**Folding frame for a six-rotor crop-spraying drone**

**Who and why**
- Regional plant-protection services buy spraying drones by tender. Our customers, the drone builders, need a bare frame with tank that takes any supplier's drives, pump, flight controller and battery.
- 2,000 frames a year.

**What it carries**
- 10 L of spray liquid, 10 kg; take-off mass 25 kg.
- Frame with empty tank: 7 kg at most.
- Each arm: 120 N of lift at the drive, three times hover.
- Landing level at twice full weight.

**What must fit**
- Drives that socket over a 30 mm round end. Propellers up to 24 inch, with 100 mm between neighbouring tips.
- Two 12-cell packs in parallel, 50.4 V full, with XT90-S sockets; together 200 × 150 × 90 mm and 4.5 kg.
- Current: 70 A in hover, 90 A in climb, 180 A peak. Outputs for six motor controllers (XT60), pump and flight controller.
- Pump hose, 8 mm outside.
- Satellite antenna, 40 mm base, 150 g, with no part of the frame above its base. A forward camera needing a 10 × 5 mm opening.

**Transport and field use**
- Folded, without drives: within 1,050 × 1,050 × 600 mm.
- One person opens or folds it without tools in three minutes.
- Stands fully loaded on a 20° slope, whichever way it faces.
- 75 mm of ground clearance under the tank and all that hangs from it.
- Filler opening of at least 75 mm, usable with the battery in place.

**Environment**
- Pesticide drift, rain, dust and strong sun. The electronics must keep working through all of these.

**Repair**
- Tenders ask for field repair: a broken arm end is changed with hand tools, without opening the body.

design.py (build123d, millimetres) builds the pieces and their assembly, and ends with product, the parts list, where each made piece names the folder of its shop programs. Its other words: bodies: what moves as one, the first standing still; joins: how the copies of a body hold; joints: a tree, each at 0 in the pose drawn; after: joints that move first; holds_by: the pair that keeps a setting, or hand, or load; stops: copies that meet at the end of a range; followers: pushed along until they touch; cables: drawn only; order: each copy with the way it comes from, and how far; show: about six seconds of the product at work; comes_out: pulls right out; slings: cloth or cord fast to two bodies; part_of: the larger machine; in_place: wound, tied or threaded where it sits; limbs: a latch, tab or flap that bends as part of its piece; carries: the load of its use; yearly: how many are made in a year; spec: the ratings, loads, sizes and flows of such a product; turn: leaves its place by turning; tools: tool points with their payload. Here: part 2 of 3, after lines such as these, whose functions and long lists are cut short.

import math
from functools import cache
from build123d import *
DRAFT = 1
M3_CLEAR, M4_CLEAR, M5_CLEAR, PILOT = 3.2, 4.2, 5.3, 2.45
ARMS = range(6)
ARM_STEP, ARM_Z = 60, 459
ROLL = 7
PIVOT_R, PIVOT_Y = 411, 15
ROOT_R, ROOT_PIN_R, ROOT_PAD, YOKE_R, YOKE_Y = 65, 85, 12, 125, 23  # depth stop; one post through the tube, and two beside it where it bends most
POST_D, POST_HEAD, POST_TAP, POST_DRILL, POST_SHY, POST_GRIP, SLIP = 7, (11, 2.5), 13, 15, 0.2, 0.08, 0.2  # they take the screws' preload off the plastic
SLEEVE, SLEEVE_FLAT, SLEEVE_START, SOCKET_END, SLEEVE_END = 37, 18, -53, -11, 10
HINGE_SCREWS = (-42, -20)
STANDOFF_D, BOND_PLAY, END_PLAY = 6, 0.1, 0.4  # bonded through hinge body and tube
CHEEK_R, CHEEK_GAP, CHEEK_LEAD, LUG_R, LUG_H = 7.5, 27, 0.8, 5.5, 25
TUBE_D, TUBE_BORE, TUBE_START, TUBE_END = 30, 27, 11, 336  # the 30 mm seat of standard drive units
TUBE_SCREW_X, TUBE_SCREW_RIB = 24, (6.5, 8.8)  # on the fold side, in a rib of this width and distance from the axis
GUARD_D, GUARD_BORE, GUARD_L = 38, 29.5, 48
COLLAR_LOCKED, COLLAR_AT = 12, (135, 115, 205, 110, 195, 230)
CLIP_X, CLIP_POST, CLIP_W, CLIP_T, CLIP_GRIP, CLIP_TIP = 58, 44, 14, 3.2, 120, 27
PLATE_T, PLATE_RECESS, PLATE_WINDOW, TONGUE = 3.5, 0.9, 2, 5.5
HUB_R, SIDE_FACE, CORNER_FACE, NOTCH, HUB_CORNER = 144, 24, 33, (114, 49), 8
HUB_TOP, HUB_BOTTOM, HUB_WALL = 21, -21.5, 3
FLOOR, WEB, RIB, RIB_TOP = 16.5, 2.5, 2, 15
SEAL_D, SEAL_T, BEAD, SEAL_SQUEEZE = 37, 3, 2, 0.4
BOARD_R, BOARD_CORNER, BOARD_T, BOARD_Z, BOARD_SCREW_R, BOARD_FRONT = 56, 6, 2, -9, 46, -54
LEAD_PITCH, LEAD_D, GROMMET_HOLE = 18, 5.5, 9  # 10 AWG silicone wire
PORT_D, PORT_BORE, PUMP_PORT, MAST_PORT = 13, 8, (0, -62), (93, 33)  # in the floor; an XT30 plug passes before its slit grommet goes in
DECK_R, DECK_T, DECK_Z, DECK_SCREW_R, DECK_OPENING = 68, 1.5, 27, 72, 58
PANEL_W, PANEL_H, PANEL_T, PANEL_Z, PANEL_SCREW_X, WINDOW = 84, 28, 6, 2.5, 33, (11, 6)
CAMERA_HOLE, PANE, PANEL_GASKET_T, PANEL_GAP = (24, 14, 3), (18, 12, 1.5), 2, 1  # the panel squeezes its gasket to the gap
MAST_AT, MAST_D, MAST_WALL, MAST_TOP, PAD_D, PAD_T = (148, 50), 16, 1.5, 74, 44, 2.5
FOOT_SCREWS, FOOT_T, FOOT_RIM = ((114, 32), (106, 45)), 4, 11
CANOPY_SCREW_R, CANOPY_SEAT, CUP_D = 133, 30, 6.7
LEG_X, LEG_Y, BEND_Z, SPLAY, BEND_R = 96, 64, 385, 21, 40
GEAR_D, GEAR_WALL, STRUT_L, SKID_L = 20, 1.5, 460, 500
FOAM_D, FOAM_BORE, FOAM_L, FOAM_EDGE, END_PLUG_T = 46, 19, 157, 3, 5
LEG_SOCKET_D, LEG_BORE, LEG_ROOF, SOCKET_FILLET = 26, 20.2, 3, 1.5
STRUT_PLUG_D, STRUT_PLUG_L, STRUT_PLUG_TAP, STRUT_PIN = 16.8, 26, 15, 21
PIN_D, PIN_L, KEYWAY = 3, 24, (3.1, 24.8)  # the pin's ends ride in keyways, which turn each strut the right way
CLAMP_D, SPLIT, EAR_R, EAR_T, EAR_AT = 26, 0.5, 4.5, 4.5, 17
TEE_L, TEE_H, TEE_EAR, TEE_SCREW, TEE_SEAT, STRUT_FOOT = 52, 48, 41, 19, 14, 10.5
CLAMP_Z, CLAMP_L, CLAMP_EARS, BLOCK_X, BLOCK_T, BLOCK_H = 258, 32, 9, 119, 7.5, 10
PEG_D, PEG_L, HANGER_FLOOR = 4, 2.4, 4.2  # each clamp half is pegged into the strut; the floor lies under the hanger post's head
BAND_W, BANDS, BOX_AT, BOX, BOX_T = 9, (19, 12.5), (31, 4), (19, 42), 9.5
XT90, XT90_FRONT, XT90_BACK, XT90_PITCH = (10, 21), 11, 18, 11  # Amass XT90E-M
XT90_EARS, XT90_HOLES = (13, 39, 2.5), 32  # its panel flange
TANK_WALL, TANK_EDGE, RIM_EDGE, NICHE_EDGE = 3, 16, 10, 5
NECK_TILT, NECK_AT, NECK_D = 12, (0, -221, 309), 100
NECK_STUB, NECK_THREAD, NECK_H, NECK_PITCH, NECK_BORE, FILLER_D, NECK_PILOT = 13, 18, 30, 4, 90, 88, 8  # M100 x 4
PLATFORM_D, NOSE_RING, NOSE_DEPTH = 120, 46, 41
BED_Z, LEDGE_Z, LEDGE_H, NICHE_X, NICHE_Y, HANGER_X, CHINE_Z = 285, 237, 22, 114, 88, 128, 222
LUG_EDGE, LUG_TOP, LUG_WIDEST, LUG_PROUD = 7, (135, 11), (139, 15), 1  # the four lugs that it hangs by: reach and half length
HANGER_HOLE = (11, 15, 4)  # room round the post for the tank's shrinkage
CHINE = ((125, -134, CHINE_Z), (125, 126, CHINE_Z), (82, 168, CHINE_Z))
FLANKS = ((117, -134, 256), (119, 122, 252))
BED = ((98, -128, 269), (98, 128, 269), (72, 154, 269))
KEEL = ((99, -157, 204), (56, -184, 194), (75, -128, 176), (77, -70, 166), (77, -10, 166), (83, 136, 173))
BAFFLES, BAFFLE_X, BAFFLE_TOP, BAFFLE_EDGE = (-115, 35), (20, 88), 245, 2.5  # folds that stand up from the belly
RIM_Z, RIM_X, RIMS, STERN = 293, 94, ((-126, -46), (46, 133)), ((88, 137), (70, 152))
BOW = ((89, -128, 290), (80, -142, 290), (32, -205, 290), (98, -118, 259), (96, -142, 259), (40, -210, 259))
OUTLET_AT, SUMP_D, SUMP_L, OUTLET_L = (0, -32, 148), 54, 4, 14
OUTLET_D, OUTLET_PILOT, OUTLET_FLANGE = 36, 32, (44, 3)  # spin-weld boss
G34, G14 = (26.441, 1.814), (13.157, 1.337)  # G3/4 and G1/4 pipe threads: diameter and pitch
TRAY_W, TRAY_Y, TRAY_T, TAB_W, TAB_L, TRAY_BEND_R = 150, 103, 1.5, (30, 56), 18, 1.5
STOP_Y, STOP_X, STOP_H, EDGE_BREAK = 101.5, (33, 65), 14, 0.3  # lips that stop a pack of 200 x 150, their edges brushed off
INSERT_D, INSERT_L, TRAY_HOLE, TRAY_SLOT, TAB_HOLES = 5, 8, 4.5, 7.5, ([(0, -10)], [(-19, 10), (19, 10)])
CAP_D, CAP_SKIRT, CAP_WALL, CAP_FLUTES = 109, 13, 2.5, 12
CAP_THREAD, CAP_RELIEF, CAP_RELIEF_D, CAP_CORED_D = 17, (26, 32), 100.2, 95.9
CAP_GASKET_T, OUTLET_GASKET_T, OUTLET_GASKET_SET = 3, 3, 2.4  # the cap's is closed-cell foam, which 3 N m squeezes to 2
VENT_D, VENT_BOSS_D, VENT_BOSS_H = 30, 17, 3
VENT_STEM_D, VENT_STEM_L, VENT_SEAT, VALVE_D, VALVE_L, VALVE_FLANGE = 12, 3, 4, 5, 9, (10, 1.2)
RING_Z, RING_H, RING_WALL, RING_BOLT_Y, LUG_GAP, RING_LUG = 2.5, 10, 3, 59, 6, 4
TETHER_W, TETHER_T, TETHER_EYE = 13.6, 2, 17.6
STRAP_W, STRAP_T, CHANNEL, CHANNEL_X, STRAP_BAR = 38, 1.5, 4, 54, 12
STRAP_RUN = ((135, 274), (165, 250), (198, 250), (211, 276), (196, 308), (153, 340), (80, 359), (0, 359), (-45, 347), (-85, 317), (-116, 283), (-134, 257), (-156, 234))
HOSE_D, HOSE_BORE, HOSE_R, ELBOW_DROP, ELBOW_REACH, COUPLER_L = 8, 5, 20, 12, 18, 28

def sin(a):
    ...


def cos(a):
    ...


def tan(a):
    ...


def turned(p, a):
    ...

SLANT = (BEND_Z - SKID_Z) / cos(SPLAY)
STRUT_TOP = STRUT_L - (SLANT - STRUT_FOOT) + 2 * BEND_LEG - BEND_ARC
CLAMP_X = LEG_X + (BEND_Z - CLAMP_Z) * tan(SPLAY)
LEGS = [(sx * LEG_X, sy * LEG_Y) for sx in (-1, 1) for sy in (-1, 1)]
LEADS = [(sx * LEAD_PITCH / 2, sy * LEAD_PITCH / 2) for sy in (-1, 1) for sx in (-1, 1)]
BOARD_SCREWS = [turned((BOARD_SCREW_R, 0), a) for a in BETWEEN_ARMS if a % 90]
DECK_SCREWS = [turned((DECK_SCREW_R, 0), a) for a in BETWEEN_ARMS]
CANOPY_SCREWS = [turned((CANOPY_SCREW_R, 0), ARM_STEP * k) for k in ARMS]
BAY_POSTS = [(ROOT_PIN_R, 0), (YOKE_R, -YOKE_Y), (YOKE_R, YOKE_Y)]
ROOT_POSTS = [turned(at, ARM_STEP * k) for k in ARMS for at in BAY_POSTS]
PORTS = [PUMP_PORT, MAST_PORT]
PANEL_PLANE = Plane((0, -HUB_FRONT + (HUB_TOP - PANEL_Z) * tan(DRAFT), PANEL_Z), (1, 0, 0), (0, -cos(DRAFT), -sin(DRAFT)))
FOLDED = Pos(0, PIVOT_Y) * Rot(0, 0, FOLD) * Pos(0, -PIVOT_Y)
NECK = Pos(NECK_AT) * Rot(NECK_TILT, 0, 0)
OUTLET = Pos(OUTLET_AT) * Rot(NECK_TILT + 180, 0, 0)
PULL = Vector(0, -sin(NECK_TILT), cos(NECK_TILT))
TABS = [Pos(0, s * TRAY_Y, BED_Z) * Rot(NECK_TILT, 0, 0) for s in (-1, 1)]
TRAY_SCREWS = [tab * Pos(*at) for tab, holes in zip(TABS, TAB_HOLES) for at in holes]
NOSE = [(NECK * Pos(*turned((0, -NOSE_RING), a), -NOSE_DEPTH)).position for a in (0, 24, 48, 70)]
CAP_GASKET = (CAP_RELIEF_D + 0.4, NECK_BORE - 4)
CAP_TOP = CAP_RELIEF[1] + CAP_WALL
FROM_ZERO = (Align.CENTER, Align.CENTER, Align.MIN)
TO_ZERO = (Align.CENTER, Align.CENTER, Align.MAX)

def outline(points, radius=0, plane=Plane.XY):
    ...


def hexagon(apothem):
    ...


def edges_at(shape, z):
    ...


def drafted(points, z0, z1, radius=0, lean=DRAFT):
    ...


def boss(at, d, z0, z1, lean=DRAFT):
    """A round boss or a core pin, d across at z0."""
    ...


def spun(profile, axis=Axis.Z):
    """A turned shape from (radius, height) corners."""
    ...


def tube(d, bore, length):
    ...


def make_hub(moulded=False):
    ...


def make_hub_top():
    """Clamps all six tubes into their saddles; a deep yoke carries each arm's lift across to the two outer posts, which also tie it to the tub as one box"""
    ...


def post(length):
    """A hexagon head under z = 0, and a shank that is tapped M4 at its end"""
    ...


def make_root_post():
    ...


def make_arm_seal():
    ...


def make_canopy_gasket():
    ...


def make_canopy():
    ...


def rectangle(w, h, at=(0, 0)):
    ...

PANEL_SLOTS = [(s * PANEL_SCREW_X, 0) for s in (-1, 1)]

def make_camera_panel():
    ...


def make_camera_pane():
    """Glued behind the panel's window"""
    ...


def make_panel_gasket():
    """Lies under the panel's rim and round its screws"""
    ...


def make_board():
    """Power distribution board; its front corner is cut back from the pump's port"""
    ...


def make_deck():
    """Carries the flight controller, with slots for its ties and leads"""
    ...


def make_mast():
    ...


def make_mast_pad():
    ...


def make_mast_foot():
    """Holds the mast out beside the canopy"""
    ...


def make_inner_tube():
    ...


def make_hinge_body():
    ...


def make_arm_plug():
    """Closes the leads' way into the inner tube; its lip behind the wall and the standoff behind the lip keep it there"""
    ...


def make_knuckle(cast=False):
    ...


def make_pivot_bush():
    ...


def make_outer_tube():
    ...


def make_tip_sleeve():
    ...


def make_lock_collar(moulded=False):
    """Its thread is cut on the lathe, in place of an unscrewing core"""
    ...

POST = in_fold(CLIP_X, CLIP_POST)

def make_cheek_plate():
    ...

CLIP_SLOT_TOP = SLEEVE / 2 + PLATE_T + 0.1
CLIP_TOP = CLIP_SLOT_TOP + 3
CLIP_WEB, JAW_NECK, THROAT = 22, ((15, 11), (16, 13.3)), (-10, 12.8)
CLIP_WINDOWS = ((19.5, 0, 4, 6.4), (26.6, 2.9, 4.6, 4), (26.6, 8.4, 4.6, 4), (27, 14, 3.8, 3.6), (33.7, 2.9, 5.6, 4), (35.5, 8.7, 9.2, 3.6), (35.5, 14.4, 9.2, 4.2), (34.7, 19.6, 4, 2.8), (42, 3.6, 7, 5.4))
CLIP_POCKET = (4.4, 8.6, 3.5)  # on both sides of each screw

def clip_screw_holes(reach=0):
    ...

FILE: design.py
@cache
def make_clip():
    """The tube lies on Z; the post stands along Y. Each jaw springs 2.2 aside as the tube passes its throat."""
    r, out, back, slot = TUBE_D / 2, TUBE_D / 2 + CLIP_T, CLIP_POST + 3.8, CLIP_POST - TONGUE
    (inner, outer), root = JAW_NECK, (CLIP_WEB, JAW_NECK[0][1] + 1.6)
    with BuildPart() as clip:
        with BuildSketch() as profile:
            with BuildLine():
                seat = CenterArc((0, 0), r, 0, 24)
                jaw = CenterArc((0, 0), r, 52, CLIP_GRIP - 52)
                hump = CenterArc((0, 0), out, 58, CLIP_GRIP - 63)
                Polyline(seat @ 1, (CLIP_WEB, 6.1), root, inner, jaw @ 0)
                Polyline(jaw @ 1, THROAT, (-CLIP_TIP, 18.2), (0.7 - CLIP_TIP, 20.4), (THROAT[0] + 0.4, THROAT[1] + CLIP_T), hump @ 1)
                Polyline(hump @ 0, outer, (slot - 2, CLIP_TOP), (back, CLIP_TOP), (back, CLIP_SLOT_TOP), (slot, CLIP_SLOT_TOP), (slot, SLEEVE / 2), (back, SLEEVE / 2), (back, 0), seat @ 0)
            make_face()
            for corner, radius in ((root, 2), (outer, 10), (inner, 12)):
                fillet(profile.vertices().sort_by_distance((*corner, 0))[0], radius)
            for *at, w, h in CLIP_WINDOWS:
                with Locations(tuple(at)):
                    Rectangle(w, h, mode=Mode.SUBTRACT)
            mirror(about=Plane.XZ)
        extrude(profile.sketch, CLIP_W / 2, both=True, taper=0.6)
        w, h, deep = CLIP_POCKET
        add([drafted(rectangle(w, h, (CLIP_POST, side * (SLEEVE / 2 - 1.8 - h / 2))), s * CLIP_W / 2, s * (CLIP_W / 2 - deep)) for side in (-1, 1) for s in (-1, 1)], mode=Mode.SUBTRACT)
        add(clip_screw_holes(), mode=Mode.SUBTRACT)
    return clip.part


# ---------------------------------------------------------------- landing gear
GEAR_BORE = GEAR_D - 2 * GEAR_WALL
DOWN_STRUT = Vector(sin(SPLAY), 0, -cos(SPLAY))
PEG_AT, PEG_HOLE = Vector(CLAMP_X - LEG_X, 0, CLAMP_Z - BEND_Z), PEG_D + 0.1


@cache
def make_strut():
    """Its origin is the corner of the bend; x points outboard."""
    with BuildPart() as strut:
        with BuildLine() as path:
            FilletPolyline((0, 0, STRUT_TOP), (0, 0, 0), DOWN_STRUT * (SLANT - STRUT_FOOT), radius=BEND_R)
        with BuildSketch(Plane.XY.offset(STRUT_TOP)):
            Circle(GEAR_D / 2)
            Circle(GEAR_BORE / 2, mode=Mode.SUBTRACT)
        sweep(path=path.line)
        with Locations(DOWN_STRUT * (SLANT - TEE_SCREW)):
            Cylinder(M3_CLEAR / 2, 2 * GEAR_D, rotation=(0, 90 - SPLAY, 0), mode=Mode.SUBTRACT)
        for at, d in (((0, 0, STRUT_TOP - STRUT_PIN), PIN_D), (PEG_AT, PEG_HOLE)):
            with Locations(at):
                Cylinder(d / 2, 2 * GEAR_D, rotation=(90, 0, 0), mode=Mode.SUBTRACT)
    return strut.part


@cache
def make_strut_plug():
    """Pinned in the strut's top for the M5 screw that draws it into the hub"""
    r = STRUT_PLUG_D / 2
    with BuildPart() as plug:
        add(spun([(2.5, 0), (r - 0.5, 0), (r, -0.5), (r, 0.5 - STRUT_PLUG_L), (r - 0.5, -STRUT_PLUG_L), (2.1, -STRUT_PLUG_L), (2.1, -STRUT_PLUG_TAP), (2.5, -STRUT_PLUG_TAP)]))
        with Locations((0, 0, -STRUT_PIN)):
            Cylinder(PIN_D / 2, 2 * GEAR_D, rotation=(90, 0, 0), mode=Mode.SUBTRACT)
    return plug.part


@cache
def make_skid():
    with BuildPart() as skid:
        with BuildSketch(Plane.YZ):
            Circle(GEAR_D / 2)
            Circle(GEAR_BORE / 2, mode=Mode.SUBTRACT)
        extrude(amount=SKID_L / 2, both=True)
        with GridLocations(2 * LEG_Y, 0, 2, 1):
            Cylinder(M3_CLEAR / 2, 2 * GEAR_D, mode=Mode.SUBTRACT)
    return skid.part


@cache
def make_foam_sleeve():
    with BuildPart() as sleeve:
        add(tube(FOAM_D, FOAM_BORE, FOAM_L))
        fillet(sleeve.edges().filter_by(GeomType.CIRCLE).group_by(SortBy.RADIUS)[-1], FOAM_EDGE)
    return sleeve.part


@cache
def make_end_plug():
    r = GEAR_BORE / 2
    barbs = [corner for z in (-2, -6) for corner in ((r + 0.15, z), (r + 0.35, z - 0.4), (r + 0.1, z - 3))]
    return spun([(0, -10), (r - 2.2, -10), (r - 2, END_PLUG_T), (GEAR_D / 2 - 1.3, END_PLUG_T), (GEAR_D / 2 - 0.5, 0), (r + 0.2, 0), *barbs, (r - 1, -12), (0, -12)])


def band(length, d=CLAMP_D):
    """A clamp's sleeve along X, with its ends drafted."""
    return spun([(0, -length / 2), (GEAR_D / 2 - 0.2, -length / 2), (d / 2, 0.8 - length / 2), (d / 2, length / 2 - 0.8), (GEAR_D / 2 - 0.2, length / 2), (0, length / 2)], Axis.X)


def ear(at, toward, top=EAR_T):
    with BuildPart() as lug:
        with BuildSketch(Plane.XY.offset(SPLIT)):
            with Locations((Vector(at) + Vector(toward)) / 2):
                way = Vector(at) - Vector(toward)
                SlotCenterToCenter(way.length, 2 * EAR_R, rotation=math.degrees(math.atan2(way.Y, way.X)))
        extrude(amount=top - SPLIT, taper=2)
    return lug.part


TEE_HOLES = [(0, 0), (0, TEE_SCREW), (-EAR_AT, TEE_EAR), (EAR_AT, TEE_EAR)]


def tee_seats():
    with BuildPart() as seats:
        Cylinder(GEAR_D / 2, 2 * TEE_L, rotation=(0, 90, 0))
        Cylinder(GEAR_D / 2, 2 * TEE_H, rotation=(-90, 0, 0), align=FROM_ZERO)
    return seats.part


@cache
def make_tee_half():
    """The skid runs along X, the strut along Y."""
    with BuildPart() as tee:
        add(band(TEE_L))
        add(Pos(0, TEE_H / 2) * Rot(0, 0, 90) * band(TEE_H, CLAMP_D - 0.2))
        add([ear(at, (0, TEE_EAR)) for at in TEE_HOLES[2:]] + [boss(at, 8.4, SPLIT, TEE_SEAT) for at in TEE_HOLES[:2]])
        split(bisect_by=Plane.XY.offset(SPLIT))
        add(tee_seats(), mode=Mode.SUBTRACT)
        with Locations(*TEE_HOLES):
            Cylinder(M3_CLEAR / 2, 3 * TEE_SEAT, mode=Mode.SUBTRACT)
    return tee.part


CLAMP_HOLES = [turned((EAR_AT, s * CLAMP_EARS), SPLAY) for s in (-1, 1)] + [(BLOCK_X - CLAMP_X + 6.5, -5)]
HANGER_POST_L = HANGER_FLOOR + LEDGE_H - POST_SHY


def clamp_seats():
    """The strut's seat round its peg, and the way and the head's trap for the hanger post"""
    x, y, (flats, high) = HANGER_X - CLAMP_X, LEDGE_Z - CLAMP_Z, POST_HEAD
    r, tip = PEG_D / 2, GEAR_D / 2 - PEG_L
    with BuildPart() as seats:
        with Locations(Rot(0, 0, SPLAY)):
            Cylinder(GEAR_D / 2, 4 * CLAMP_L, rotation=(90, 0, 0))
        add(spun([(0, tip), (r - 0.5, tip), (r - 0.03, tip + 0.6), (r, GEAR_D / 2 + 0.2), (0, GEAR_D / 2 + 0.2)]), mode=Mode.SUBTRACT)
        with Locations((x, y - 1, 0)):
            Cylinder((POST_D + SLIP) / 2, HANGER_FLOOR + 2, rotation=(-90, 0, 0), align=FROM_ZERO)
        add(drafted(rectangle(flats / cos(30) + 0.4, high + 0.4, (x, y + HANGER_FLOOR + high / 2 + 0.17)), 0, flats / 2 + 0.25, lean=0.6))
        add(boss((x + flats / cos(30) / 2 + 3.2, y + HANGER_FLOOR), 2.6, 0, EAR_T))  # cores out the corner beside the trap
    return seats.part


@cache
def make_hanger_post():
    return post(HANGER_POST_L)


@cache
def make_tank_clamp():
    """X points outboard and Y up. The block stands on the tank's lug and traps the hanger post's head."""
    x, y = BLOCK_X - CLAMP_X, LEDGE_Z - CLAMP_Z
    top = CLAMP_L / 2 - 1
    with BuildPart() as clamp:
        add(drafted([(x, y), (-7, y), turned((-5, -top), SPLAY), turned((-5, top), SPLAY), (x, top / cos(SPLAY) + x * tan(SPLAY))], SPLIT, BLOCK_T, 1.5, 0.6))
        add(drafted(rectangle(CLAMP_L, CLAMP_L, (x + CLAMP_L / 2 - 1, y + BLOCK_H + CLAMP_L / 2)), EAR_T, BLOCK_T + 1, lean=-DRAFT), mode=Mode.SUBTRACT)
        add(Rot(0, 0, SPLAY + 90) * band(CLAMP_L))
        add([ear(turned((EAR_AT, s * CLAMP_EARS), SPLAY), turned((0, s * CLAMP_EARS), SPLAY)) for s in (-1, 1)])
        split(bisect_by=Plane.XY.offset(SPLIT))
        add(clamp_seats(), mode=Mode.SUBTRACT)
        with Locations(*CLAMP_HOLES):
            Cylinder(M3_CLEAR / 2, 3 * BLOCK_T, mode=Mode.SUBTRACT)
    return clamp.part


@cache
def make_tank_clamp_mate():
    with BuildPart() as mate:
        add(make_tank_clamp())
        mirror(about=Plane.XY, mode=Mode.REPLACE)
    return mate.part


BAND_PLACES = [Pos(0, BANDS[0]), Rot(0, 0, SPLAY) * Pos(0, -BANDS[1])]
HOLDER_EARS = [(p.X, p.Y) for p in ((place * Pos(-EAR_AT, 0)).position for place in BAND_PLACES)]
HOLDER_SCREWS = [(BOX_AT[0], BOX_AT[1] + s * XT90_HOLES / 2) for s in (-1, 1)]


def holder_seats():
    with BuildPart() as seat:  # its ends lean, for the mould's halves to shut on
        Cylinder(GEAR_D / 2, 2 * BAND_W, rotation=(90, 0, 0))
        add(drafted(rectangle(2 * GEAR_D, BAND_W + 3.5), 0, GEAR_D, lean=5), mode=Mode.INTERSECT)
    with BuildPart() as seats:
        with Locations(*BAND_PLACES):
            add(seat.part)
        add(drafted(rectangle(XT90[0] + 0.4, XT90[1] + 0.4, BOX_AT), 0, BOX_T, 2, 0.6))
        add(drafted(rectangle(XT90_EARS[0] + 0.3, XT90_EARS[1] + 0.3, BOX_AT), 0, XT90_EARS[2] / 2, 6))
    return seats.part


@cache
def make_plug_holder():
    """One band grips the strut above its bend and one below; the box's two bolts go through the plug's flange."""
    w, h = BOX[0] / 2, BOX[1] / 2
    with BuildPart() as holder:
        for place in BAND_PLACES:
            add(place * Rot(0, 0, 90) * band(BAND_W + 0.6, CLAMP_D - 1))
            add([place * ear((-EAR_AT, 0), (0, 0)), place * ear((BOX_AT[0] - w - 1, 0), (0, 0))])
        add(drafted([(BOX_AT[0] + x, BOX_AT[1] + y) for x, y in ((w, 8 - h), (w, h - 8), (w - 5, h), (5 - w, h), (-w, h - 8), (-w, 8 - h), (5 - w, -h), (w - 5, -h))], SPLIT, BOX_T, 2))
        split(bisect_by=Plane.XY.offset(SPLIT))
        add(holder_seats(), mode=Mode.SUBTRACT)
        add([drafted([(x + u, y + v) for v, u in hexagon(2.9)], EAR_T, BOX_T, lean=-0.6) for x, y in HOLDER_SCREWS], mode=Mode.SUBTRACT)
        with Locations(*HOLDER_EARS, *HOLDER_SCREWS):
            Cylinder(M3_CLEAR / 2, 3 * BOX_T, mode=Mode.SUBTRACT)
    return holder.part


@cache
def make_plug_holder_mate():
    with BuildPart() as mate:
        add(make_plug_holder())
        mirror(about=Plane.XY, mode=Mode.REPLACE)
    return mate.part


@cache
def make_battery_plug():
    with BuildPart() as plug:
        extrude(outline(rectangle(*XT90), 2.5, Plane.XY.offset(-XT90_BACK)), XT90_BACK + XT90_FRONT)
        extrude(outline(rectangle(*XT90_EARS[:2]), 6), XT90_EARS[2] / 2, both=True)
        with GridLocations(0, XT90_HOLES, 1, 2):
            Hole(M3_CLEAR / 2)
        extrude(outline(rectangle(XT90[0] - 2, XT90[1] - 2), 1.5, Plane.XY.offset(XT90_FRONT)), -10, mode=Mode.SUBTRACT)
        with GridLocations(0, XT90_PITCH, 1, 2):
            Cylinder(2.25, XT90_FRONT - 2, align=FROM_ZERO)
    return plug.part


# ---------------------------------------------------------------- tank
def pillow(points, radius, wall, both_sides=True):
    """The rounded body round these corner centres."""
    points = [Vector(p) for p in points]
    with BuildPart() as body:
        ConvexPolyhedron([tuple(p) for p in points] + [(-p.X, p.Y, p.Z) for p in points if both_sides and p.X], align=Align.NONE)
        offset(amount=radius - wall, kind=Kind.ARC)
    return body.part


def round_end(d, z0, z1, edge):
    """The wall that forms round a pin of the mould."""
    with BuildPart() as shape:
        with Locations((0, 0, z0)):
            Cylinder(d / 2, z1 - z0, align=FROM_ZERO)
        fillet(shape.edges().filter_by(GeomType.CIRCLE).sort_by(Axis.Z)[-1], edge)
    return shape.part


def lug(y, wall):
    """One of the four lugs on the ledge, leaning with the mould's pull."""
    top = LEDGE_Z - LUG_EDGE
    rows = ((*LUG_TOP, top, (CHINE_Z - top) * tan(NECK_TILT)), (*LUG_WIDEST, CHINE_Z, 0))
    return pillow([(u, y + shift + s * v, z) for x, half, z, shift in rows for u, v in ((x, half), (NICHE_X - 12, half + 6)) for s in (-1, 1)], LUG_EDGE, wall, False)


def hanger_holes(wall):
    """The posts stand upright in closed holes that lie along the mould's pull"""
    with BuildPart() as holes:
        for x, y in LEGS:
            with BuildSketch(Plane((math.copysign(HANGER_X, x), y, LEDGE_Z - LEDGE_H / 2), (1, 0, 0), PULL)):
                RectangleRounded(HANGER_HOLE[0] + 2 * wall, HANGER_HOLE[1] + 2 * wall, HANGER_HOLE[2] + wall)
            extrude(amount=LEDGE_H / 2 + 4, both=True, taper=-DRAFT)
            if wall:  # at the top, the hole's wall fuses with the lug's
                with Locations((math.copysign(LUG_TOP[0], x), y - 1, LEDGE_Z - wall)):
                    Box(2 * LUG_EDGE, HANGER_HOLE[1] - 1, 4.8)
    return holes.part


def baffle(y, wall):
    """The mould's blade for one fold. Each pair leaves a gap on the centre line, where the liquid drains through"""
    depth, spread = 110, 110 * tan(DRAFT)
    tip = [Vector(x, y + s * 0.2, BAFFLE_TOP) for x in BAFFLE_X for s in (-1, 1)]
    root = [p - PULL * depth + Vector(math.copysign(spread, p.X - sum(BAFFLE_X) / 2), math.copysign(spread, p.Y - y), 0) for p in tip]
    return pillow(tip + root, BAFFLE_EDGE, -wall, False)


def niche(way, wall):
    """The room for the legs' clamps above the ledge (way 1), or for the hanger plates under it."""
    z = LEDGE_Z - LEDGE_H / 2 + way * (LEDGE_H / 2 - LUG_PROUD + NICHE_EDGE)
    x, y, rise = NICHE_X + NICHE_EDGE, NICHE_Y - NICHE_EDGE, PULL * (way * 70)
    floor = [Vector(u, v, z) for u, w in ((x, y), (x + 30, y + 16)) for v in (-w, w)]
    return pillow([*floor, *(p + rise + Vector(-12 * (p.X == x), math.copysign(8, p.Y), 0) for p in floor)], NICHE_EDGE, -wall, False)


def neck(wall):
    """The stub for the filler neck, on its round platform."""
    wide, narrow = PLATFORM_D / 2 - wall, NECK_D / 2 - wall
    with BuildPart() as shape:
        with BuildSketch(Plane.XZ) as side:
            Polygon((0, -NOSE_DEPTH), (wide, -NOSE_DEPTH), (wide, -wall), (narrow, -wall), (narrow, NECK_STUB - wall), (0, NECK_STUB - wall), align=None)
            for r, radius in ((wide, 7 - wall), (narrow, 2 + wall)):
                fillet(side.vertices().sort_by_distance((r, -wall, 0))[0], radius)
        revolve(axis=Axis.Z)
    return shape.part


@cache
def tank_body(wall):
    """The tank's skin, or what lies a wall inside it."""
    ramp = [(TABS[1] * Pos(TAB_W[1] / 2 - 6, y, -RIM_EDGE)).position for y in (-12, TAB_L + 19)]
    with BuildPart() as body:
        hull = pillow([*NOSE, *CHINE, *FLANKS, *BED, *KEEL], TANK_EDGE, wall)
        hollows = [side for one in (*(niche(way, wall) for way in (-1, 1)), *(baffle(y, wall) for y in BAFFLES)) for side in (one, one.mirror(Plane.YZ))]
        add(hull)
        add(hollows, mode=Mode.SUBTRACT)
        fillet(new_edges(hull, *hollows, combined=body.part), NICHE_EDGE + 1 - wall)
        add([side for one in (lug(-LEG_Y, wall), lug(LEG_Y, wall)) for side in (one, one.mirror(Plane.YZ))])
        # rims round the battery's bed, with a gap for the strap
        for y0, y1 in RIMS:
            rim = pillow([(x, y + s * grow, z) for z, xs, grow in ((RIM_Z, (RIM_X - 3, RIM_X), 0), (RIM_Z - 34, (RIM_X - 15, RIM_X + 5), 13)) for x in xs for s, y in ((-1, y0), (1, y1 - 5))], RIM_EDGE, wall, False)
            add([rim, rim.mirror(Plane.YZ)])
        add(pillow([*((x, y, RIM_Z - 2) for x, y in STERN), (STERN[0][0] + 8, STERN[0][1] - 14, RIM_Z - 36), (STERN[1][0] + 6, STERN[1][1] + 9, RIM_Z - 36)], RIM_EDGE, wall))
        add(pillow(BOW, RIM_EDGE, wall))
        add(pillow([*ramp, (TAB_W[1] / 2 + 4, TRAY_Y - 10, BED_Z - 30), (TAB_W[1] / 2 + 4, TRAY_Y + TAB_L + 30, BED_Z - 30)], RIM_EDGE, wall))
        add(NECK * neck(wall))
        r = SUMP_D / 2 - wall * tan(22.5)
        add(OUTLET * spun([(0, -20), (r + 20 + SUMP_L - wall, -20), (r, SUMP_L - wall), (0, SUMP_L - wall)]))
        # the strap's channels stop short of the middle, where the air gets by; the seat of the tray's front tab; pockets for the inserts
        for s in (-1, 1):
            add(drafted(rectangle(NICHE_X + 5 - CHANNEL_X + wall, STRAP_W + 2 + wall, (s * (NICHE_X + 5 + CHANNEL_X) / 2, 0)), BED_Z - CHANNEL - wall, BED_Z + 3 - wall, lean=-45), mode=Mode.SUBTRACT)
        add(TABS[0] * drafted(rectangle(TAB_W[0] + 4 + 1.5 * wall, TAB_L + 6 + 1.5 * wall, (0, 1 - TAB_L / 2)), -wall, 26, 3 + wall, -15), mode=Mode.SUBTRACT)
        for place in TRAY_SCREWS:
            add(place * Rot(180, 0, 0) * (round_end(INSERT_D + 2 * wall, -1, INSERT_L + 1 + wall, wall) if wall else boss((0, 0), INSERT_D - 0.06, -1, INSERT_L + 1, 0.1)), mode=Mode.SUBTRACT)
        add(hanger_holes(wall), mode=Mode.SUBTRACT)
    return body.part


@cache
def make_tank():
    """Standing on its skids it takes 10.4 L before the liquid reaches the neck."""
    with BuildPart() as tank:
        add(tank_body(0))
        add(tank_body(TANK_WALL), mode=Mode.SUBTRACT)
        for place, d, length in ((NECK, FILLER_D, NECK_STUB), (OUTLET, OUTLET_PILOT, SUMP_L)):
            with Locations(place * Pos(0, 0, length)):
                Cylinder(d / 2, length + 4, align=TO_ZERO, mode=Mode.SUBTRACT)
    return tank.part


HANGER_PLATE = (18, 30, 2.5)


@cache
def make_hanger_plate():
    with BuildPart() as plate:
        with BuildSketch():
            RectangleRounded(*HANGER_PLATE[:2], 4)
            Circle(M4_CLEAR / 2 + 0.15, mode=Mode.SUBTRACT)
        extrude(amount=HANGER_PLATE[2])
    return plate.part


STRAP_SLOT, STRAP_PLACES = (4, STRAP_W + 1), (-54, 0, 54)
TRAY_SLOTS = [(s * (TRAY_W / 2 - STRAP_BAR - STRAP_SLOT[0] / 2), y) for s in (-1, 1) for y in STRAP_PLACES]
TRAY_EDGE, STOP_W = TRAY_Y - 7, STOP_X[1] - STOP_X[0]
VENT_SLOT, VENT_X, VENT_PITCH, VENT_ROWS, VENT_LEAN = (44, 5), 28, 18, 8, 35  # herringbone vents under the pack
TRAY_VENTS = {s: [(s * VENT_X, VENT_PITCH * (i - (VENT_ROWS - 1) / 2)) for i in range(VENT_ROWS)] for s in (-1, 1)}


def tray_plate():
    with BuildSketch() as plate:
        RectangleRounded(TRAY_W, 2 * TRAY_EDGE, 8)
        with Locations(*TRAY_SLOTS):
            RectangleRounded(*STRAP_SLOT, 1, mode=Mode.SUBTRACT)
        for s, places in TRAY_VENTS.items():
            with Locations(*places):
                SlotOverall(*VENT_SLOT, rotation=s * VENT_LEAN, mode=Mode.SUBTRACT)
    return plate.sketch


@cache
def make_battery_tray():
    """The pack lies flat between four lips. The screws are outside them, on tabs that are bent to lie square on the inserts"""
    with BuildPart() as tray:
        extrude(tray_plate(), TRAY_T)
        for s, width in zip((-1, 1), TAB_W):
            with BuildSketch(Plane.YZ) as side:
                lift = TRAY_T * tan(NECK_TILT / 2)
                end = Vector(s * (TRAY_Y + TAB_L * cos(NECK_TILT)), s * TAB_L * sin(NECK_TILT))
                Polygon(*[(s * TRAY_EDGE, 0), (s * TRAY_Y, 0), end, end + Vector(-sin(NECK_TILT), cos(NECK_TILT)) * TRAY_T, (s * TRAY_Y - lift, TRAY_T), (s * TRAY_EDGE, TRAY_T)][::s], align=None)
                for y, z, r in ((s * TRAY_Y, 0, TRAY_BEND_R + TRAY_T * (s > 0)), (s * TRAY_Y - lift, TRAY_T, TRAY_BEND_R + TRAY_T * (s < 0))):
                    fillet(side.vertices().sort_by_distance((y, z, 0))[0], r)
            extrude(amount=width / 2, both=True)
            with BuildSketch(*(Plane.YZ.offset(way * sum(STOP_X) / 2) for way in (-1, 1))) as lip:
                back = STOP_Y + TRAY_T
                Polygon(*[(s * y, z) for y, z in ((TRAY_EDGE, 0), (back, 0), (back, STOP_H), (STOP_Y, STOP_H), (STOP_Y, TRAY_T), (TRAY_EDGE, TRAY_T))][::s], align=None)
                for y, z, r in ((back, 0, TRAY_BEND_R + TRAY_T), (STOP_Y, TRAY_T, TRAY_BEND_R)):
                    fillet(lip.vertices().sort_by_distance((s * y, z, 0))[0], r)
            extrude(amount=STOP_W / 2, both=True)
        chamfer(edges_at(tray, STOP_H), EDGE_BREAK)
        front, left, right = [Pos(0, 0, -BED_Z) * place for place in TRAY_SCREWS]
        with Locations(left):
            Cylinder(TRAY_HOLE / 2, 4 * TRAY_T, mode=Mode.SUBTRACT)
        for place, angle in ((front, 90), (right, 0)):  # one hole places the tray; two slots take up the tank's shrinkage
            with BuildSketch(Plane(place)):
                SlotOverall(TRAY_SLOT, TRAY_HOLE, rotation=angle)
            extrude(amount=2 * TRAY_T, both=True, mode=Mode.SUBTRACT)
    return tray.part


def band_along(run, thick):
    """The edge view of a strap that follows a flat curve."""
    spots = [i / 60 for i in range(61)]
    with BuildSketch() as side:
        with BuildLine():
            faces = [Spline(*[run @ t + (run % t).rotate(Axis.Z, 90) * (s * thick / 2) for t in spots]) for s in (-1, 1)]
            for end in (0, 1):
                Line(faces[0] @ end, faces[1] @ end)
        make_face()
    return side.sketch


@cache
def make_strap():
    x, z = (TRAY_W - STRAP_BAR) / 2, BED_Z + TRAY_T / 2
    with BuildPart() as strap:
        with BuildSketch(Plane.XZ):
            add(band_along(Edge.make_spline([Vector(p) for p in ((TRAY_W / 2, z), (RIM_X, z + 0.5), (RIM_X + 20, z), *STRAP_RUN)], [Vector(1, 0), Vector(-1, -0.9)]), STRAP_T))
            with Locations((x, z)):
                RectangleRounded(STRAP_BAR + 1.4 + 2 * STRAP_T, TRAY_T + 2 * STRAP_T, STRAP_T)
                Rectangle(STRAP_BAR + 1.4, TRAY_T, mode=Mode.SUBTRACT)
        extrude(amount=STRAP_W / 2, both=True)
    return strap.part


def filler_neck_bore():
    r, pilot = NECK_BORE / 2, FILLER_D / 2 - 2.2
    return spun([(0, NECK_H), (r + 0.1, NECK_H), (r - 0.1, NECK_STUB + 4), (pilot + 0.1, NECK_STUB + 1), (pilot, NECK_STUB - NECK_PILOT), (0, NECK_STUB - NECK_PILOT)])


@cache
def make_filler_neck(moulded=False):
    """Spin-welded to the tank, since the tank's mould can't release a thread"""
    r, root, pilot = NECK_D / 2, NECK_D / 2 - 0.7 * NECK_PITCH, FILLER_D / 2 - 0.05
    crest = [(r + 0.4, NECK_THREAD), (r + 0.25, NECK_H)] if moulded else [(r, NECK_THREAD), (r, NECK_H - 1.5), (r - 1.5, NECK_H)]
    with BuildPart() as piece:
        add(spun([(0, NECK_STUB - NECK_PILOT), (pilot - 0.1, NECK_STUB - NECK_PILOT), (pilot, NECK_STUB), (root - 0.1, NECK_STUB), (root, NECK_THREAD), *crest, (0, NECK_H)]))
        add(filler_neck_bore(), mode=Mode.SUBTRACT)
    return piece.part


def cap_hollow(moulded):
    """The M100 x 4 thread, and its relief, which keeps the gasket"""
    r, relief, cored = NECK_D / 2, CAP_RELIEF_D / 2, CAP_CORED_D / 2
    bore = [(cored + 0.16, CAP_THREAD), (cored, CAP_RELIEF[1])] if moulded else [(r, CAP_THREAD), (r, CAP_RELIEF[0]), (relief, CAP_RELIEF[0]), (relief, CAP_RELIEF[1])]
    return spun([(0, CAP_SKIRT), (r + 0.8, CAP_SKIRT), (r + 0.6, CAP_THREAD), *bore, (0, CAP_RELIEF[1])])


@cache
def make_filler_cap(moulded=False):
    """Its thread is cut on the lathe, in place of an unscrewing core"""
    with BuildPart() as cap:
        add(spun([(0, CAP_SKIRT), (CAP_D / 2, CAP_SKIRT), (CAP_D / 2 - 0.4, CAP_TOP - 2), (CAP_D / 2 - 2.4, CAP_TOP), (0, CAP_TOP)]))
        add(cap_hollow(moulded), mode=Mode.SUBTRACT)
        with PolarLocations(CAP_D / 2 + 18.5, CAP_FLUTES, 15):
            add(boss((0, 0), 40, CAP_SKIRT + 3, CAP_TOP + 1, -DRAFT), mode=Mode.SUBTRACT)
        with BuildSketch(Plane.XY.offset(CAP_TOP)):
            Circle(CAP_D / 2 - 10)
            Circle(VENT_D / 2 + 4, mode=Mode.SUBTRACT)
            for angle in (45, 135):
                Rectangle(CAP_D, 6, rotation=angle, mode=Mode.SUBTRACT)
        extrude(amount=-0.8, mode=Mode.SUBTRACT)
        with Locations((0, 0, CAP_TOP)):
            Cylinder(VENT_BOSS_D / 2, VENT_BOSS_H, align=FROM_ZERO)
        add([boss((0, 0), d, CAP_TOP + VENT_BOSS_H, z, 0.6) for d, z in ((VENT_STEM_D, CAP_TOP + VENT_BOSS_H - VENT_SEAT), (VALVE_D + 0.4, CAP_RELIEF[1]))], mode=Mode.SUBTRACT)
    return cap.part


@cache
def make_cap_gasket():
    return tube(*CAP_GASKET, CAP_GASKET_T)


@cache
def make_vent_button():
    """Keeps the tether's eye on the cap, and presses the vent valve's flange onto its seat."""
    r, stem = VENT_D / 2, VENT_STEM_D / 2
    return spun([(1.5, 2.5), (r - 1, 2.5), (r, 1.5), (r, 0), (stem, 0), (stem - 0.04, 0.3 - VENT_STEM_L), (stem - 0.3, -VENT_STEM_L), (3, -VENT_STEM_L), (2.9, 0), (1.5, 0)])


@cache
def make_vent_valve():
    """Lets air in as the pump draws, and no liquid out when the tank tips"""
    r, (flange, thick) = VALVE_D / 2, VALVE_FLANGE
    with BuildPart() as bore:
        Cylinder(r - 0.7, 3 * VALVE_L)
        extrude(outline([(-0.1, -VALVE_L), (0.1, -VALVE_L), (r, -2), (r, thick), (-r, thick), (-r, -2)], plane=Plane.XZ), r, both=True, mode=Mode.INTERSECT)
    with BuildPart() as valve:
        add(spun([(0, thick), (flange / 2, thick), (flange / 2, 0), (r, 0), (r, -VALVE_L), (0, -VALVE_L)]))
        for s in (-1, 1):
            extrude(outline([(s * 0.7, -VALVE_L), (s * (r + 0.6), -2), (s * (r + 0.6), -VALVE_L)], plane=Plane.XZ), 2 * r, both=True, mode=Mode.SUBTRACT)
        add(bore.part, mode=Mode.SUBTRACT)
    return valve.part


RING_BOLT_Z = RING_Z + RING_H / 2
RING_SLOT = (26, 3)


def ring_holes(reach=0):
    with BuildPart() as holes:
        for s in (-1, 1):
            with BuildSketch(Plane((s * (NECK_D / 2 - 4), 0, RING_BOLT_Z), (0, s, 0), (s, 0, 0))):
                SlotOverall(*RING_SLOT)
            extrude(amount=8 + reach, taper=-0.6)
            with BuildSketch(Plane((s * (LUG_GAP / 2 - 1), -RING_BOLT_Y, RING_BOLT_Z), (0, s, 0), (s, 0, 0))):
                Circle(M3_CLEAR / 2)
            extrude(amount=RING_LUG + 2 + 6 * reach)
    return holes.part


@cache
def make_neck_ring():
    with BuildPart() as ring:
        for z in (RING_Z, RING_Z + RING_H):
            add(boss((0, 0), NECK_D + 2 * RING_WALL, RING_BOLT_Z, z))
            add(drafted(rectangle(LUG_GAP + 2 * RING_LUG, 20, (0, 5.5 - RING_BOLT_Y)), RING_BOLT_Z, z, 1, 0.6))
        for z in (RING_Z, RING_Z + RING_H):
            add([boss((0, 0), NECK_D, RING_BOLT_Z, z, -0.6), drafted(rectangle(LUG_GAP, 30, (0, -RING_BOLT_Y)), RING_BOLT_Z, z, lean=-0.6)], mode=Mode.SUBTRACT)
        add(ring_holes(), mode=Mode.SUBTRACT)
    return ring.part


@cache
def make_tether():
    z = CAP_TOP + 0.4 + TETHER_T / 2
    with BuildPart() as tether:
        with BuildLine(Plane.YZ) as run:
            Spline((-VENT_BOSS_D / 2 - 2, z), (-40, z + 4), (-62, z - 1), (-69, z - 14), (-RING_BOLT_Y - 2.5, RING_BOLT_Z + 1), tangents=((-1, 0), (0.6, -1)))
        with BuildSketch(Plane((0, -VENT_BOSS_D / 2 - 2, z), (1, 0, 0), (0, -1, 0))):
            Rectangle(TETHER_W, TETHER_T)
        sweep(path=run.wire())
        with Locations((0, 0, z)):
            Cylinder(VENT_D / 2 - 1, TETHER_T + 0.4)
            Cylinder(TETHER_EYE / 2, 2 * TETHER_T, mode=Mode.SUBTRACT)
        for s in (-1, 1):
            extrude(outline([(s * x, h) for x, h in ((LUG_GAP / 2 - 0.5, 0), (TETHER_W, 0), (TETHER_W, z - 9), (LUG_GAP / 2 - 0.5, RING_Z + RING_H + 1))], plane=Plane.XZ.offset(CAP_D / 2)), 30, dir=(0, -1, 0), mode=Mode.SUBTRACT)
        with Locations(Pos(0, -RING_BOLT_Y, RING_BOLT_Z) * Rot(0, 90, 0)):
            Cylinder(4.2, LUG_GAP - 0.8)
            Cylinder(M3_CLEAR / 2, LUG_GAP, mode=Mode.SUBTRACT)
    return tether.part


COVER_D, COVER_H, COVER_SPIGOT, COVER_BORE, COVER_RELIEF = 36, 7.5, 13, 19, (24, 3)
OUTLET_GASKET = (35, COVER_RELIEF[0] + 0.2)


@cache
def make_outlet_boss():
    """Spin-welded into the sump, so that the G3/4 thread and the gasket's seat are in solid plastic"""
    r, (flange, thick), inner = G34[0] / 2, OUTLET_FLANGE, SUMP_L - TANK_WALL
    pilot, barrel = OUTLET_PILOT / 2 - 0.05, OUTLET_D / 2
    return spun([(r, inner), (pilot - 0.5, inner), (pilot, inner + 0.5), (pilot, SUMP_L), (flange / 2, SUMP_L), (flange / 2, SUMP_L + thick), (barrel, SUMP_L + thick), (barrel, OUTLET_L), (r + 0.5, OUTLET_L), (r, OUTLET_L - 0.5)])

@cache
def make_outlet_cover(moulded=False):
    """Screws into the outlet and carries the strainer and the elbow"""
    r, relief = G34[0] / 2, COVER_RELIEF[0] / 2
    with BuildPart() as cover:
        add(boss((0, 0), COVER_D, 0, COVER_H))
        with PolarLocations(COVER_D / 2 - 0.2, 12):
            add(boss((0, 0), 3, 0, COVER_H - 1))
        add(spun([(9.5, CAP_WALL), (COVER_D / 2 - 2.6, CAP_WALL), (COVER_D / 2 - 2.5, COVER_H), (9.4, COVER_H)]), mode=Mode.SUBTRACT)
        if moulded:
            add(boss((0, 0), G34[0] + 0.8, 0, -COVER_SPIGOT, 0.6))
        else:
            add(spun([(0, 0), (relief, 0), (relief, -COVER_RELIEF[1]), (r, -COVER_RELIEF[1]), (r, 1.3 - COVER_SPIGOT), (r - 1.3, -COVER_SPIGOT), (0, -COVER_SPIGOT)]))
        add(boss((0, 0), COVER_BORE, -COVER_SPIGOT, 0, 0.6), mode=Mode.SUBTRACT)
        add(boss((0, 0), 11, 0, COVER_H, -0.6), mode=Mode.SUBTRACT)
        if not moulded:
            Cylinder(G14[0] / 2, COVER_H, align=FROM_ZERO, mode=Mode.SUBTRACT)
    return cover.part


@cache
def make_outlet_gasket():
    return tube(*OUTLET_GASKET, OUTLET_GASKET_T)


@cache
def make_strainer():
    r = COVER_BORE / 2 + 0.25
    with BuildPart() as strainer:
        add(spun([(r - 1.5, 6), (r - 0.6, 6), (r, 5), (r, 0), (r + 1.2, 0), (r + 1.2, -1.5), (r - 1, -28), (0, -28), (0, -27), (r - 2, -27), (r - 0.5, -3)]))
        with PolarLocations(r - 0.5, 8):
            with Locations((0, 0, -14)):
                Box(6, 4, 21, mode=Mode.SUBTRACT)
    return strainer.part


@cache
def make_elbow():
    with BuildPart() as elbow:
        Cylinder(G14[0] / 2, 7, align=TO_ZERO)
        with BuildSketch():
            RegularPolygon(8.5, 6, major_radius=False)
        extrude(amount=4)
        Cylinder(6, ELBOW_DROP, align=FROM_ZERO)
        with Locations((0, 0, ELBOW_DROP)):
            Sphere(6.8)
            Cylinder(7, ELBOW_REACH, rotation=(0, -90, 0), align=FROM_ZERO)
            Cylinder(3, ELBOW_DROP + 7, align=TO_ZERO, mode=Mode.SUBTRACT)
            Cylinder(2.9, ELBOW_REACH, rotation=(0, -90, 0), align=FROM_ZERO, mode=Mode.SUBTRACT)
            with Locations((12 - ELBOW_REACH, 0, 0)):
                Cylinder(HOSE_D / 2 - 0.03, 12, rotation=(0, -90, 0), align=FROM_ZERO, mode=Mode.SUBTRACT)
    return elbow.part


HOSE_END = (-ELBOW_REACH - HOSE_R - 2, HOSE_R + 2, ELBOW_DROP)


@cache
def make_hose():
    with BuildPart() as hose:
        with BuildLine() as run:
            FilletPolyline((12 - ELBOW_REACH, 0, ELBOW_DROP), (HOSE_END[0], 0, ELBOW_DROP), Vector(HOSE_END) + Vector(0, 12, 0), radius=HOSE_R)
        with BuildSketch(Plane.YZ.offset(12 - ELBOW_REACH)):
            with Locations((0, ELBOW_DROP)):
                Circle(HOSE_D / 2)
                Circle(HOSE_BORE / 2, mode=Mode.SUBTRACT)
        sweep(path=run.line)
    return hose.part


@cache
def make_coupler():
    r = HOSE_D / 2 - 0.03
    return spun([(r, 0), (6.5, 0), (6.5, 9), (5, 12), (5, COUPLER_L - 12), (6.5, COUPLER_L - 9), (6.5, COUPLER_L), (r + 1, COUPLER_L), (r + 1, COUPLER_L - 4), (r, COUPLER_L - 4), (r, COUPLER_L - 12), (3, COUPLER_L - 12), (3, 12), (r, 12)])


@cache
def make_release_ring():
    r = HOSE_D / 2 + 0.1
    return spun([(r, -4), (r + 0.87, -4), (r + 0.87, 0), (7, 0), (7, 4), (6.4, 4.6), (r, 4.6)])


@cache
def make_grommet(bore=LEAD_D, panel_hole=GROMMET_HOLE):
    r, hole, lip = bore / 2, panel_hole / 2, panel_hole / 2 + 1.2
    return spun([(r, -1.5), (lip, -1.5), (lip, 0), (hole, 0), (hole, WEB), (lip, WEB), (lip, WEB + 0.5), (hole - 0.3, WEB + 1.5), (r, WEB + 1.5)])


# ---------------------------------------------------------------- standard parts
BUTTON = {3: (5.7, 1.65, 2), 4: (7.6, 2.2, 2.5), 5: (9.5, 2.75, 3)}  # ISO 7380: head, its height, key
LOCK_NUT = {3: (5.5, 2.4, 4), 5: (8, 4.7, 6.2)}  # ISO 10511 for M3, ISO 7040 for M5: flats, their height, height in all
WASHER_T = 1


@cache
def button_screw(d, length):
    head, high, key = BUTTON[d]
    with BuildPart() as screw:
        with BuildSketch(Plane.XZ):
            with BuildLine():
                Polyline((0.4 * d, high), (0, high), (0, -length), (0.38 * d, -length), (d / 2, 0.12 * d - length), (d / 2, 0), (head / 2, 0), (head / 2, 0.15 * high))
                ThreePointArc((head / 2, 0.15 * high), (0.37 * head, 0.68 * high), (0.4 * d, high))
            make_face()
        revolve(axis=Axis.Z)
        with BuildSketch(Plane.XY.offset(high)):
            RegularPolygon(key / 2, 6, major_radius=False)
        extrude(amount=-0.6 * high, mode=Mode.SUBTRACT)
    return screw.part


@cache
def tapping_screw(length):
    with BuildPart() as screw:
        add(spun([(0, -length), (0.3, -length), (1.45, 2.3 - length), (1.45, 0), (2.75, 0), (2.75, 1.4), (1.8, 2.4), (0, 2.4)]))
        with Locations((0, 0, 2.4)):
            Box(3, 0.7, 2.4, mode=Mode.SUBTRACT)
            Box(0.7, 3, 2.4, mode=Mode.SUBTRACT)
    return screw.part


@cache
def lock_nut(d):
    flats, high, total = LOCK_NUT[d]
    with BuildPart() as nut:
        with BuildSketch():
            RegularPolygon(flats / 2, 6, major_radius=False)
        extrude(amount=high)
        add(spun([(0, high), (0.47 * flats, high), (0.4 * flats, total), (0, total)]))
        Hole(d / 2)
    return nut.part


@cache
def insert(d, length):
    with BuildPart() as bush:
        Cylinder(d / 2 + 0.5, length, align=TO_ZERO)
        Hole(d / 2)
    return bush.part


@cache
def washer_screw(d, length, across):
    """A button screw with a captive washer, whose underside is at z = 0."""
    with BuildPart() as screw:
        add(Pos(0, 0, WASHER_T) * button_screw(d, length))
        Cylinder(across / 2, WASHER_T, align=FROM_ZERO)
    return screw.part


@cache
def standoff():
    return tube(STANDOFF_D, 3, SLEEVE)


@cache
def lead_tie():
    with BuildPart() as tie:
        with BuildSketch():
            Circle(LEAD_D / 2 + 1)
            with Locations((LEAD_D / 2 + 2, 0)):
                Rectangle(4, 4.6)
            Circle(LEAD_D / 2, mode=Mode.SUBTRACT)
        extrude(amount=2.5)
    return tie.part


@cache
def dowel():
    with BuildPart() as pin:
        Cylinder(PIN_D / 2, PIN_L, align=FROM_ZERO)
        chamfer(pin.edges().filter_by(GeomType.CIRCLE), 0.3)
    return pin.part


# ---------------------------------------------------------------- places
HUB = Pos(0, 0, ARM_Z)
OVER = Rot(180, 0, 0)
ALONG_X = Plane.YZ.location
SPOKES = [HUB * Rot(0, 0, ARM_STEP * k) for k in ARMS]
HINGES = [spoke * Rot(ROLL, 0, 0) * Pos(PIVOT_R, 0, 0) for spoke in SPOKES]
OUTERS = [hinge * FOLDED for hinge in HINGES]
CLIPS = [outer * Pos(CLIP_X, 0, 0) * ALONG_X for outer in OUTERS]
SIDES = [Pos(x, y, BEND_Z) * Rot(0, 0, 180 * (x < 0)) for x, y in LEGS]
TEES = [side * Rot(0, -SPLAY, 0) * Pos(0, 0, -SLANT) * ALONG_X for side in SIDES]
SKIDS = [Pos(0, -y, 0) * tee for (x, y), tee in zip(LEGS, TEES) if y < 0]
SKID_ENDS = [skid * Rot(0, s * 90, 0) * Pos(0, 0, SKID_L / 2) for skid in SKIDS for s in (-1, 1)]
CLAMPS = [side * Pos(CLAMP_X - LEG_X, 0, CLAMP_Z - BEND_Z) * Rot(90, 0, 0) for side in SIDES]
HANGERS = [side * Pos(HANGER_X - LEG_X, 0, LEDGE_Z - LEDGE_H - HANGER_PLATE[2] - BEND_Z) for side in SIDES]
HOLDERS = [side * Rot(90, 0, 0) for side in SIDES[:2]]
PLUGS = [holder * Pos(*BOX_AT) * Rot(0, 180 * (y < 0), 0) for holder, (x, y) in zip(HOLDERS, LEGS)]
PANEL = HUB * PANEL_PLANE.location
PANEL_INSERTS = [Pos((PANEL * Pos(*at)).position) * Rot(90, 0, 0) for at in PANEL_SLOTS]
COVER = OUTLET * Pos(0, 0, OUTLET_L + OUTLET_GASKET_SET)
ELBOW = COVER * Pos(0, 0, COVER_H)
COUPLER = ELBOW * Pos(HOSE_END) * Rot(-90, 0, 0)
RING_BOLT = NECK * Pos(0, -RING_BOLT_Y, RING_BOLT_Z) * Rot(0, -90, 0)
# each M3 bolt of the gear: the middle of what it clamps, and half the thickness
EAR_BOLTS = [(place * Pos(*at), EAR_T) for places, holes in ((TEES, TEE_HOLES[2:]), (CLAMPS, CLAMP_HOLES[:2]), (HOLDERS, HOLDER_EARS)) for place in places for at in holes]
EAR_BOLTS = [(place * (OVER if (place * Pos(0, 0, 1)).position.Y > place.position.Y + 0.5 else Pos()), half) for place, half in EAR_BOLTS]
TEE_BOLTS = [(tee * Pos(*at), TEE_SEAT) for tee in TEES for at in TEE_HOLES[:2]]
BLOCK_BOLTS = [(clamp * Pos(*CLAMP_HOLES[2]) * (OVER if x < 0 else Pos()), EAR_T) for clamp, (x, y) in zip(CLAMPS, LEGS)]
BOX_BOLTS = [(holder * Pos(*at) * OVER, EAR_T) for holder in HOLDERS for at in HOLDER_SCREWS]
STANDOFFS = [hinge * Pos(x, 0) for hinge in HINGES for x in HINGE_SCREWS]
RING_BOLTS = [(RING_BOLT, LUG_GAP / 2 + RING_LUG)]


def heads(bolts, d, length):
    return [place * Pos(0, 0, half) * button_screw(d, length) for place, half in bolts]


def nuts(bolts, d):
    return [place * OVER * Pos(0, 0, half) * lock_nut(d) for place, half in bolts]


if __name__ == "__main__":
    assembly = Compound(children=[
        HUB * make_hub(),  # Hub-1
        HUB * make_hub_top(),  # Hub top-1
        HUB * make_canopy(),  # Canopy-1
        HUB * Pos(0, 0, HUB_TOP) * make_canopy_gasket(),  # Canopy gasket-1
        *[HUB * Pos(*at, CANOPY_SEAT) * insert(3, 5) for at in CANOPY_SCREWS],  # Canopy insert
        *[HUB * Pos(*at, CANOPY_SEAT + 2) * button_screw(3, 8) for at in CANOPY_SCREWS],  # Canopy screw
        PANEL * make_panel_gasket(),  # Panel gasket-1
        PANEL * Pos(0, 0, PANEL_GAP) * make_camera_panel(),  # Camera panel-1
        PANEL * Pos(0, 0, PANEL_GAP + PANEL_T - 2) * make_camera_pane(),  # Camera pane-1
        *[place * insert(3, 5) for place in PANEL_INSERTS],  # Panel insert
        *[place * Pos(0, 0, PANEL_GAP + 2.05) * button_screw(3, 8) for place in PANEL_INSERTS],  # Panel screw
        HUB * Pos(0, 0, BOARD_Z) * make_board(),  # Power board-1
        *[HUB * Pos(*at, BOARD_Z + BOARD_T) * tapping_screw(9.5) for at in BOARD_SCREWS],  # Board screw
        *[HUB * Pos(*at, -FLOOR - WEB) * make_grommet() for at in LEADS],  # Grommet
        *[HUB * Pos(*at, -FLOOR - WEB) * make_grommet(PORT_BORE, PORT_D) for at in PORTS],  # Port grommet
        *[HUB * Pos(*at, 1.5 - FLOOR) * Rot(0, 0, 180 * (at[0] < 0)) * lead_tie() for at in LEADS],  # Lead tie
        HUB * Pos(0, 0, DECK_Z) * make_deck(),  # Deck-1
        *[HUB * Pos(*at, DECK_Z + DECK_T) * tapping_screw(9.5) for at in DECK_SCREWS],  # Deck screw
        HUB * Pos(0, 0, HUB_BOTTOM) * make_mast_foot(),  # Mast foot-1
        *[HUB * Pos(*at, HUB_BOTTOM - FOOT_T) * OVER * tapping_screw(13) for at in FOOT_SCREWS],  # Foot screw
        HUB * Pos(*MAST_AT, HUB_BOTTOM) * make_mast(),  # Mast-1
        HUB * Pos(*MAST_AT, MAST_TOP - PAD_T) * make_mast_pad(),  # Mast pad-1
        *[hinge * Pos(ROOT_R - PIVOT_R, 0, 0) * make_inner_tube() for hinge in HINGES],  # Inner tube
        *[spoke * Pos(HUB_R - SEAL_T - 0.7, 0, 0) * ALONG_X * make_arm_seal() for spoke in SPOKES],  # Arm seal
        *[spoke * Pos(*at, -FLOOR - WEB) * make_root_post() for spoke in SPOKES for at in BAY_POSTS],  # Root post
        *[HUB * Pos(*at, DECK_Z) * washer_screw(4, 12, 12) for at in ROOT_POSTS],  # Root bolt
        *[hinge * make_hinge_body() for hinge in HINGES],  # Hinge body
        *[hinge * make_arm_plug() for hinge in HINGES],  # Arm plug
        *[hinge * Pos(0, 0, s * (SLEEVE + PLATE_T) / 2) * make_cheek_plate() for hinge in HINGES for s in (1, -1)],  # Cheek plate
        *[place * Pos(0, 0, -SLEEVE / 2) * standoff() for place in STANDOFFS],  # Standoff
        *[place * side * Pos(0, 0, SLEEVE / 2 + PLATE_T) * button_screw(3, 12) for place in STANDOFFS for side in (Pos(), OVER)],  # Hinge screw
        *[clip * make_clip() for clip in CLIPS],  # Clip
        *[hinge * Pos(*POST) * side * Pos(0, 0, CLIP_TOP) * tapping_screw(13) for hinge in HINGES for side in (Pos(), OVER)],  # Clip screw
        *[hinge * Pos(0, PIVOT_Y, SLEEVE / 2) * washer_screw(5, 45, 10) for hinge in HINGES],  # Pivot bolt
        *[hinge * Pos(0, PIVOT_Y, -SLEEVE / 2) * OVER * lock_nut(5) for hinge in HINGES],  # Pivot nut
        *[outer * Pos(0, PIVOT_Y) * side * Pos(0, 0, LUG_H / 2) * make_pivot_bush() for outer in OUTERS for side in (Pos(), OVER)],  # Pivot bush
        *[outer * make_knuckle() for outer in OUTERS],  # Knuckle
        *[outer * Pos(TUBE_START, 0, 0) * ALONG_X * make_outer_tube() for outer in OUTERS],  # Outer tube
        *[outer * Pos(TUBE_SCREW_X, TUBE_D / 2, 0) * Rot(-90, 0, 0) * button_screw(3, 6) for outer in OUTERS],  # Tube screw
        *[outer * Pos(TUBE_END - GUARD_L, 0, 0) * ALONG_X * make_tip_sleeve() for outer in OUTERS],  # Tip sleeve
        *[outer * Pos(x, 0, 0) * ALONG_X * make_lock_collar() for outer, x in zip(OUTERS, COLLAR_AT)],  # Lock collar
        *[side * make_strut() for side in SIDES],  # Strut
        *[side * Pos(0, 0, STRUT_TOP) * make_strut_plug() for side in SIDES],  # Strut plug
        *[side * Pos(0, PIN_L / 2, STRUT_TOP - STRUT_PIN) * Rot(90, 0, 0) * dowel() for side in SIDES],  # Strut pin
        *[side * Pos(0, 0, STRUT_TOP + LEG_ROOF) * button_screw(5, 16) for side in SIDES],  # Leg screw
        *[skid * make_skid() for skid in SKIDS],  # Skid
        *[tee * half * make_tee_half() for tee in TEES for half in (Pos(), Rot(0, 180, 0))],  # Tee half
        *[end * Pos(0, 0, END_PLUG_T - FOAM_L) * make_foam_sleeve() for end in SKID_ENDS],  # Foam sleeve
        *[end * make_end_plug() for end in SKID_ENDS],  # End plug
        *[clamp * make_tank_clamp() for clamp in CLAMPS],  # Tank clamp
        *[clamp * make_tank_clamp_mate() for clamp in CLAMPS],  # Tank clamp mate
        *[holder * make_plug_holder() for holder in HOLDERS],  # Plug holder
        *[holder * make_plug_holder_mate() for holder in HOLDERS],  # Plug holder mate
        *[plug * make_battery_plug() for plug in PLUGS],  # Battery plug
        *heads(EAR_BOLTS, 3, 14),  # Ear bolt
        *nuts(EAR_BOLTS, 3),  # Ear nut
        *heads(TEE_BOLTS, 3, 35),  # Tee bolt
        *nuts(TEE_BOLTS, 3),  # Tee nut
        *heads(BLOCK_BOLTS, 3, 14),  # Block bolt
        *nuts(BLOCK_BOLTS, 3),  # Block nut
        *heads(BOX_BOLTS, 3, 14),  # Box bolt
        *nuts(BOX_BOLTS, 3),  # Box nut
        Pos() * make_tank(),  # Tank-1
        NECK * make_filler_neck(),  # Filler neck-1
        *[hanger * make_hanger_plate() for hanger in HANGERS],  # Hanger plate
        *[hanger * OVER * button_screw(4, 12) for hanger in HANGERS],  # Hanger bolt
        *[hanger * Pos(0, 0, HANGER_PLATE[2] + LEDGE_H + HANGER_FLOOR) * OVER * make_hanger_post() for hanger in HANGERS],  # Hanger post
        Pos(0, 0, BED_Z) * make_battery_tray(),  # Battery tray-1
        *[place * insert(4, INSERT_L) for place in TRAY_SCREWS],  # Tray insert
        *[place * Pos(0, 0, TRAY_T) * button_screw(4, 8) for place in TRAY_SCREWS],  # Tray screw
        Pos() * make_strap(),  # Battery strap-1
        NECK * make_filler_cap(),  # Filler cap-1
        NECK * Pos(0, 0, CAP_RELIEF[1] - CAP_GASKET_T) * make_cap_gasket(),  # Cap gasket-1
        NECK * Pos(0, 0, CAP_TOP + VENT_BOSS_H - VENT_SEAT) * make_vent_valve(),  # Vent valve-1
        NECK * Pos(0, 0, CAP_TOP + VENT_BOSS_H) * make_vent_button(),  # Vent button-1
        NECK * make_neck_ring(),  # Neck ring-1
        NECK * make_tether(),  # Tether-1
        *heads(RING_BOLTS, 3, 20),  # Ring bolt
        *nuts(RING_BOLTS, 3),  # Ring nut
        OUTLET * make_outlet_boss(),  # Outlet boss-1
        COVER * make_outlet_cover(),  # Outlet cover-1
        COVER * Pos(0, 0, -OUTLET_GASKET_T) * make_outlet_gasket(),  # Outlet gasket-1
        COVER * Pos(0, 0, -COVER_SPIGOT) * make_strainer(),  # Strainer-1
        ELBOW * make_elbow(),  # Elbow-1
        ELBOW * make_hose(),  # Hose-1
        COUPLER * make_coupler(),  # Coupler-1
        COUPLER * Pos(0, 0, COUPLER_L) * make_release_ring(),  # Release ring-1
    ])


# ---------------------------------------------------------------- product
def copies(name, count, first=1):
    return [f"{name}-{i}" for i in range(first, first + count)]
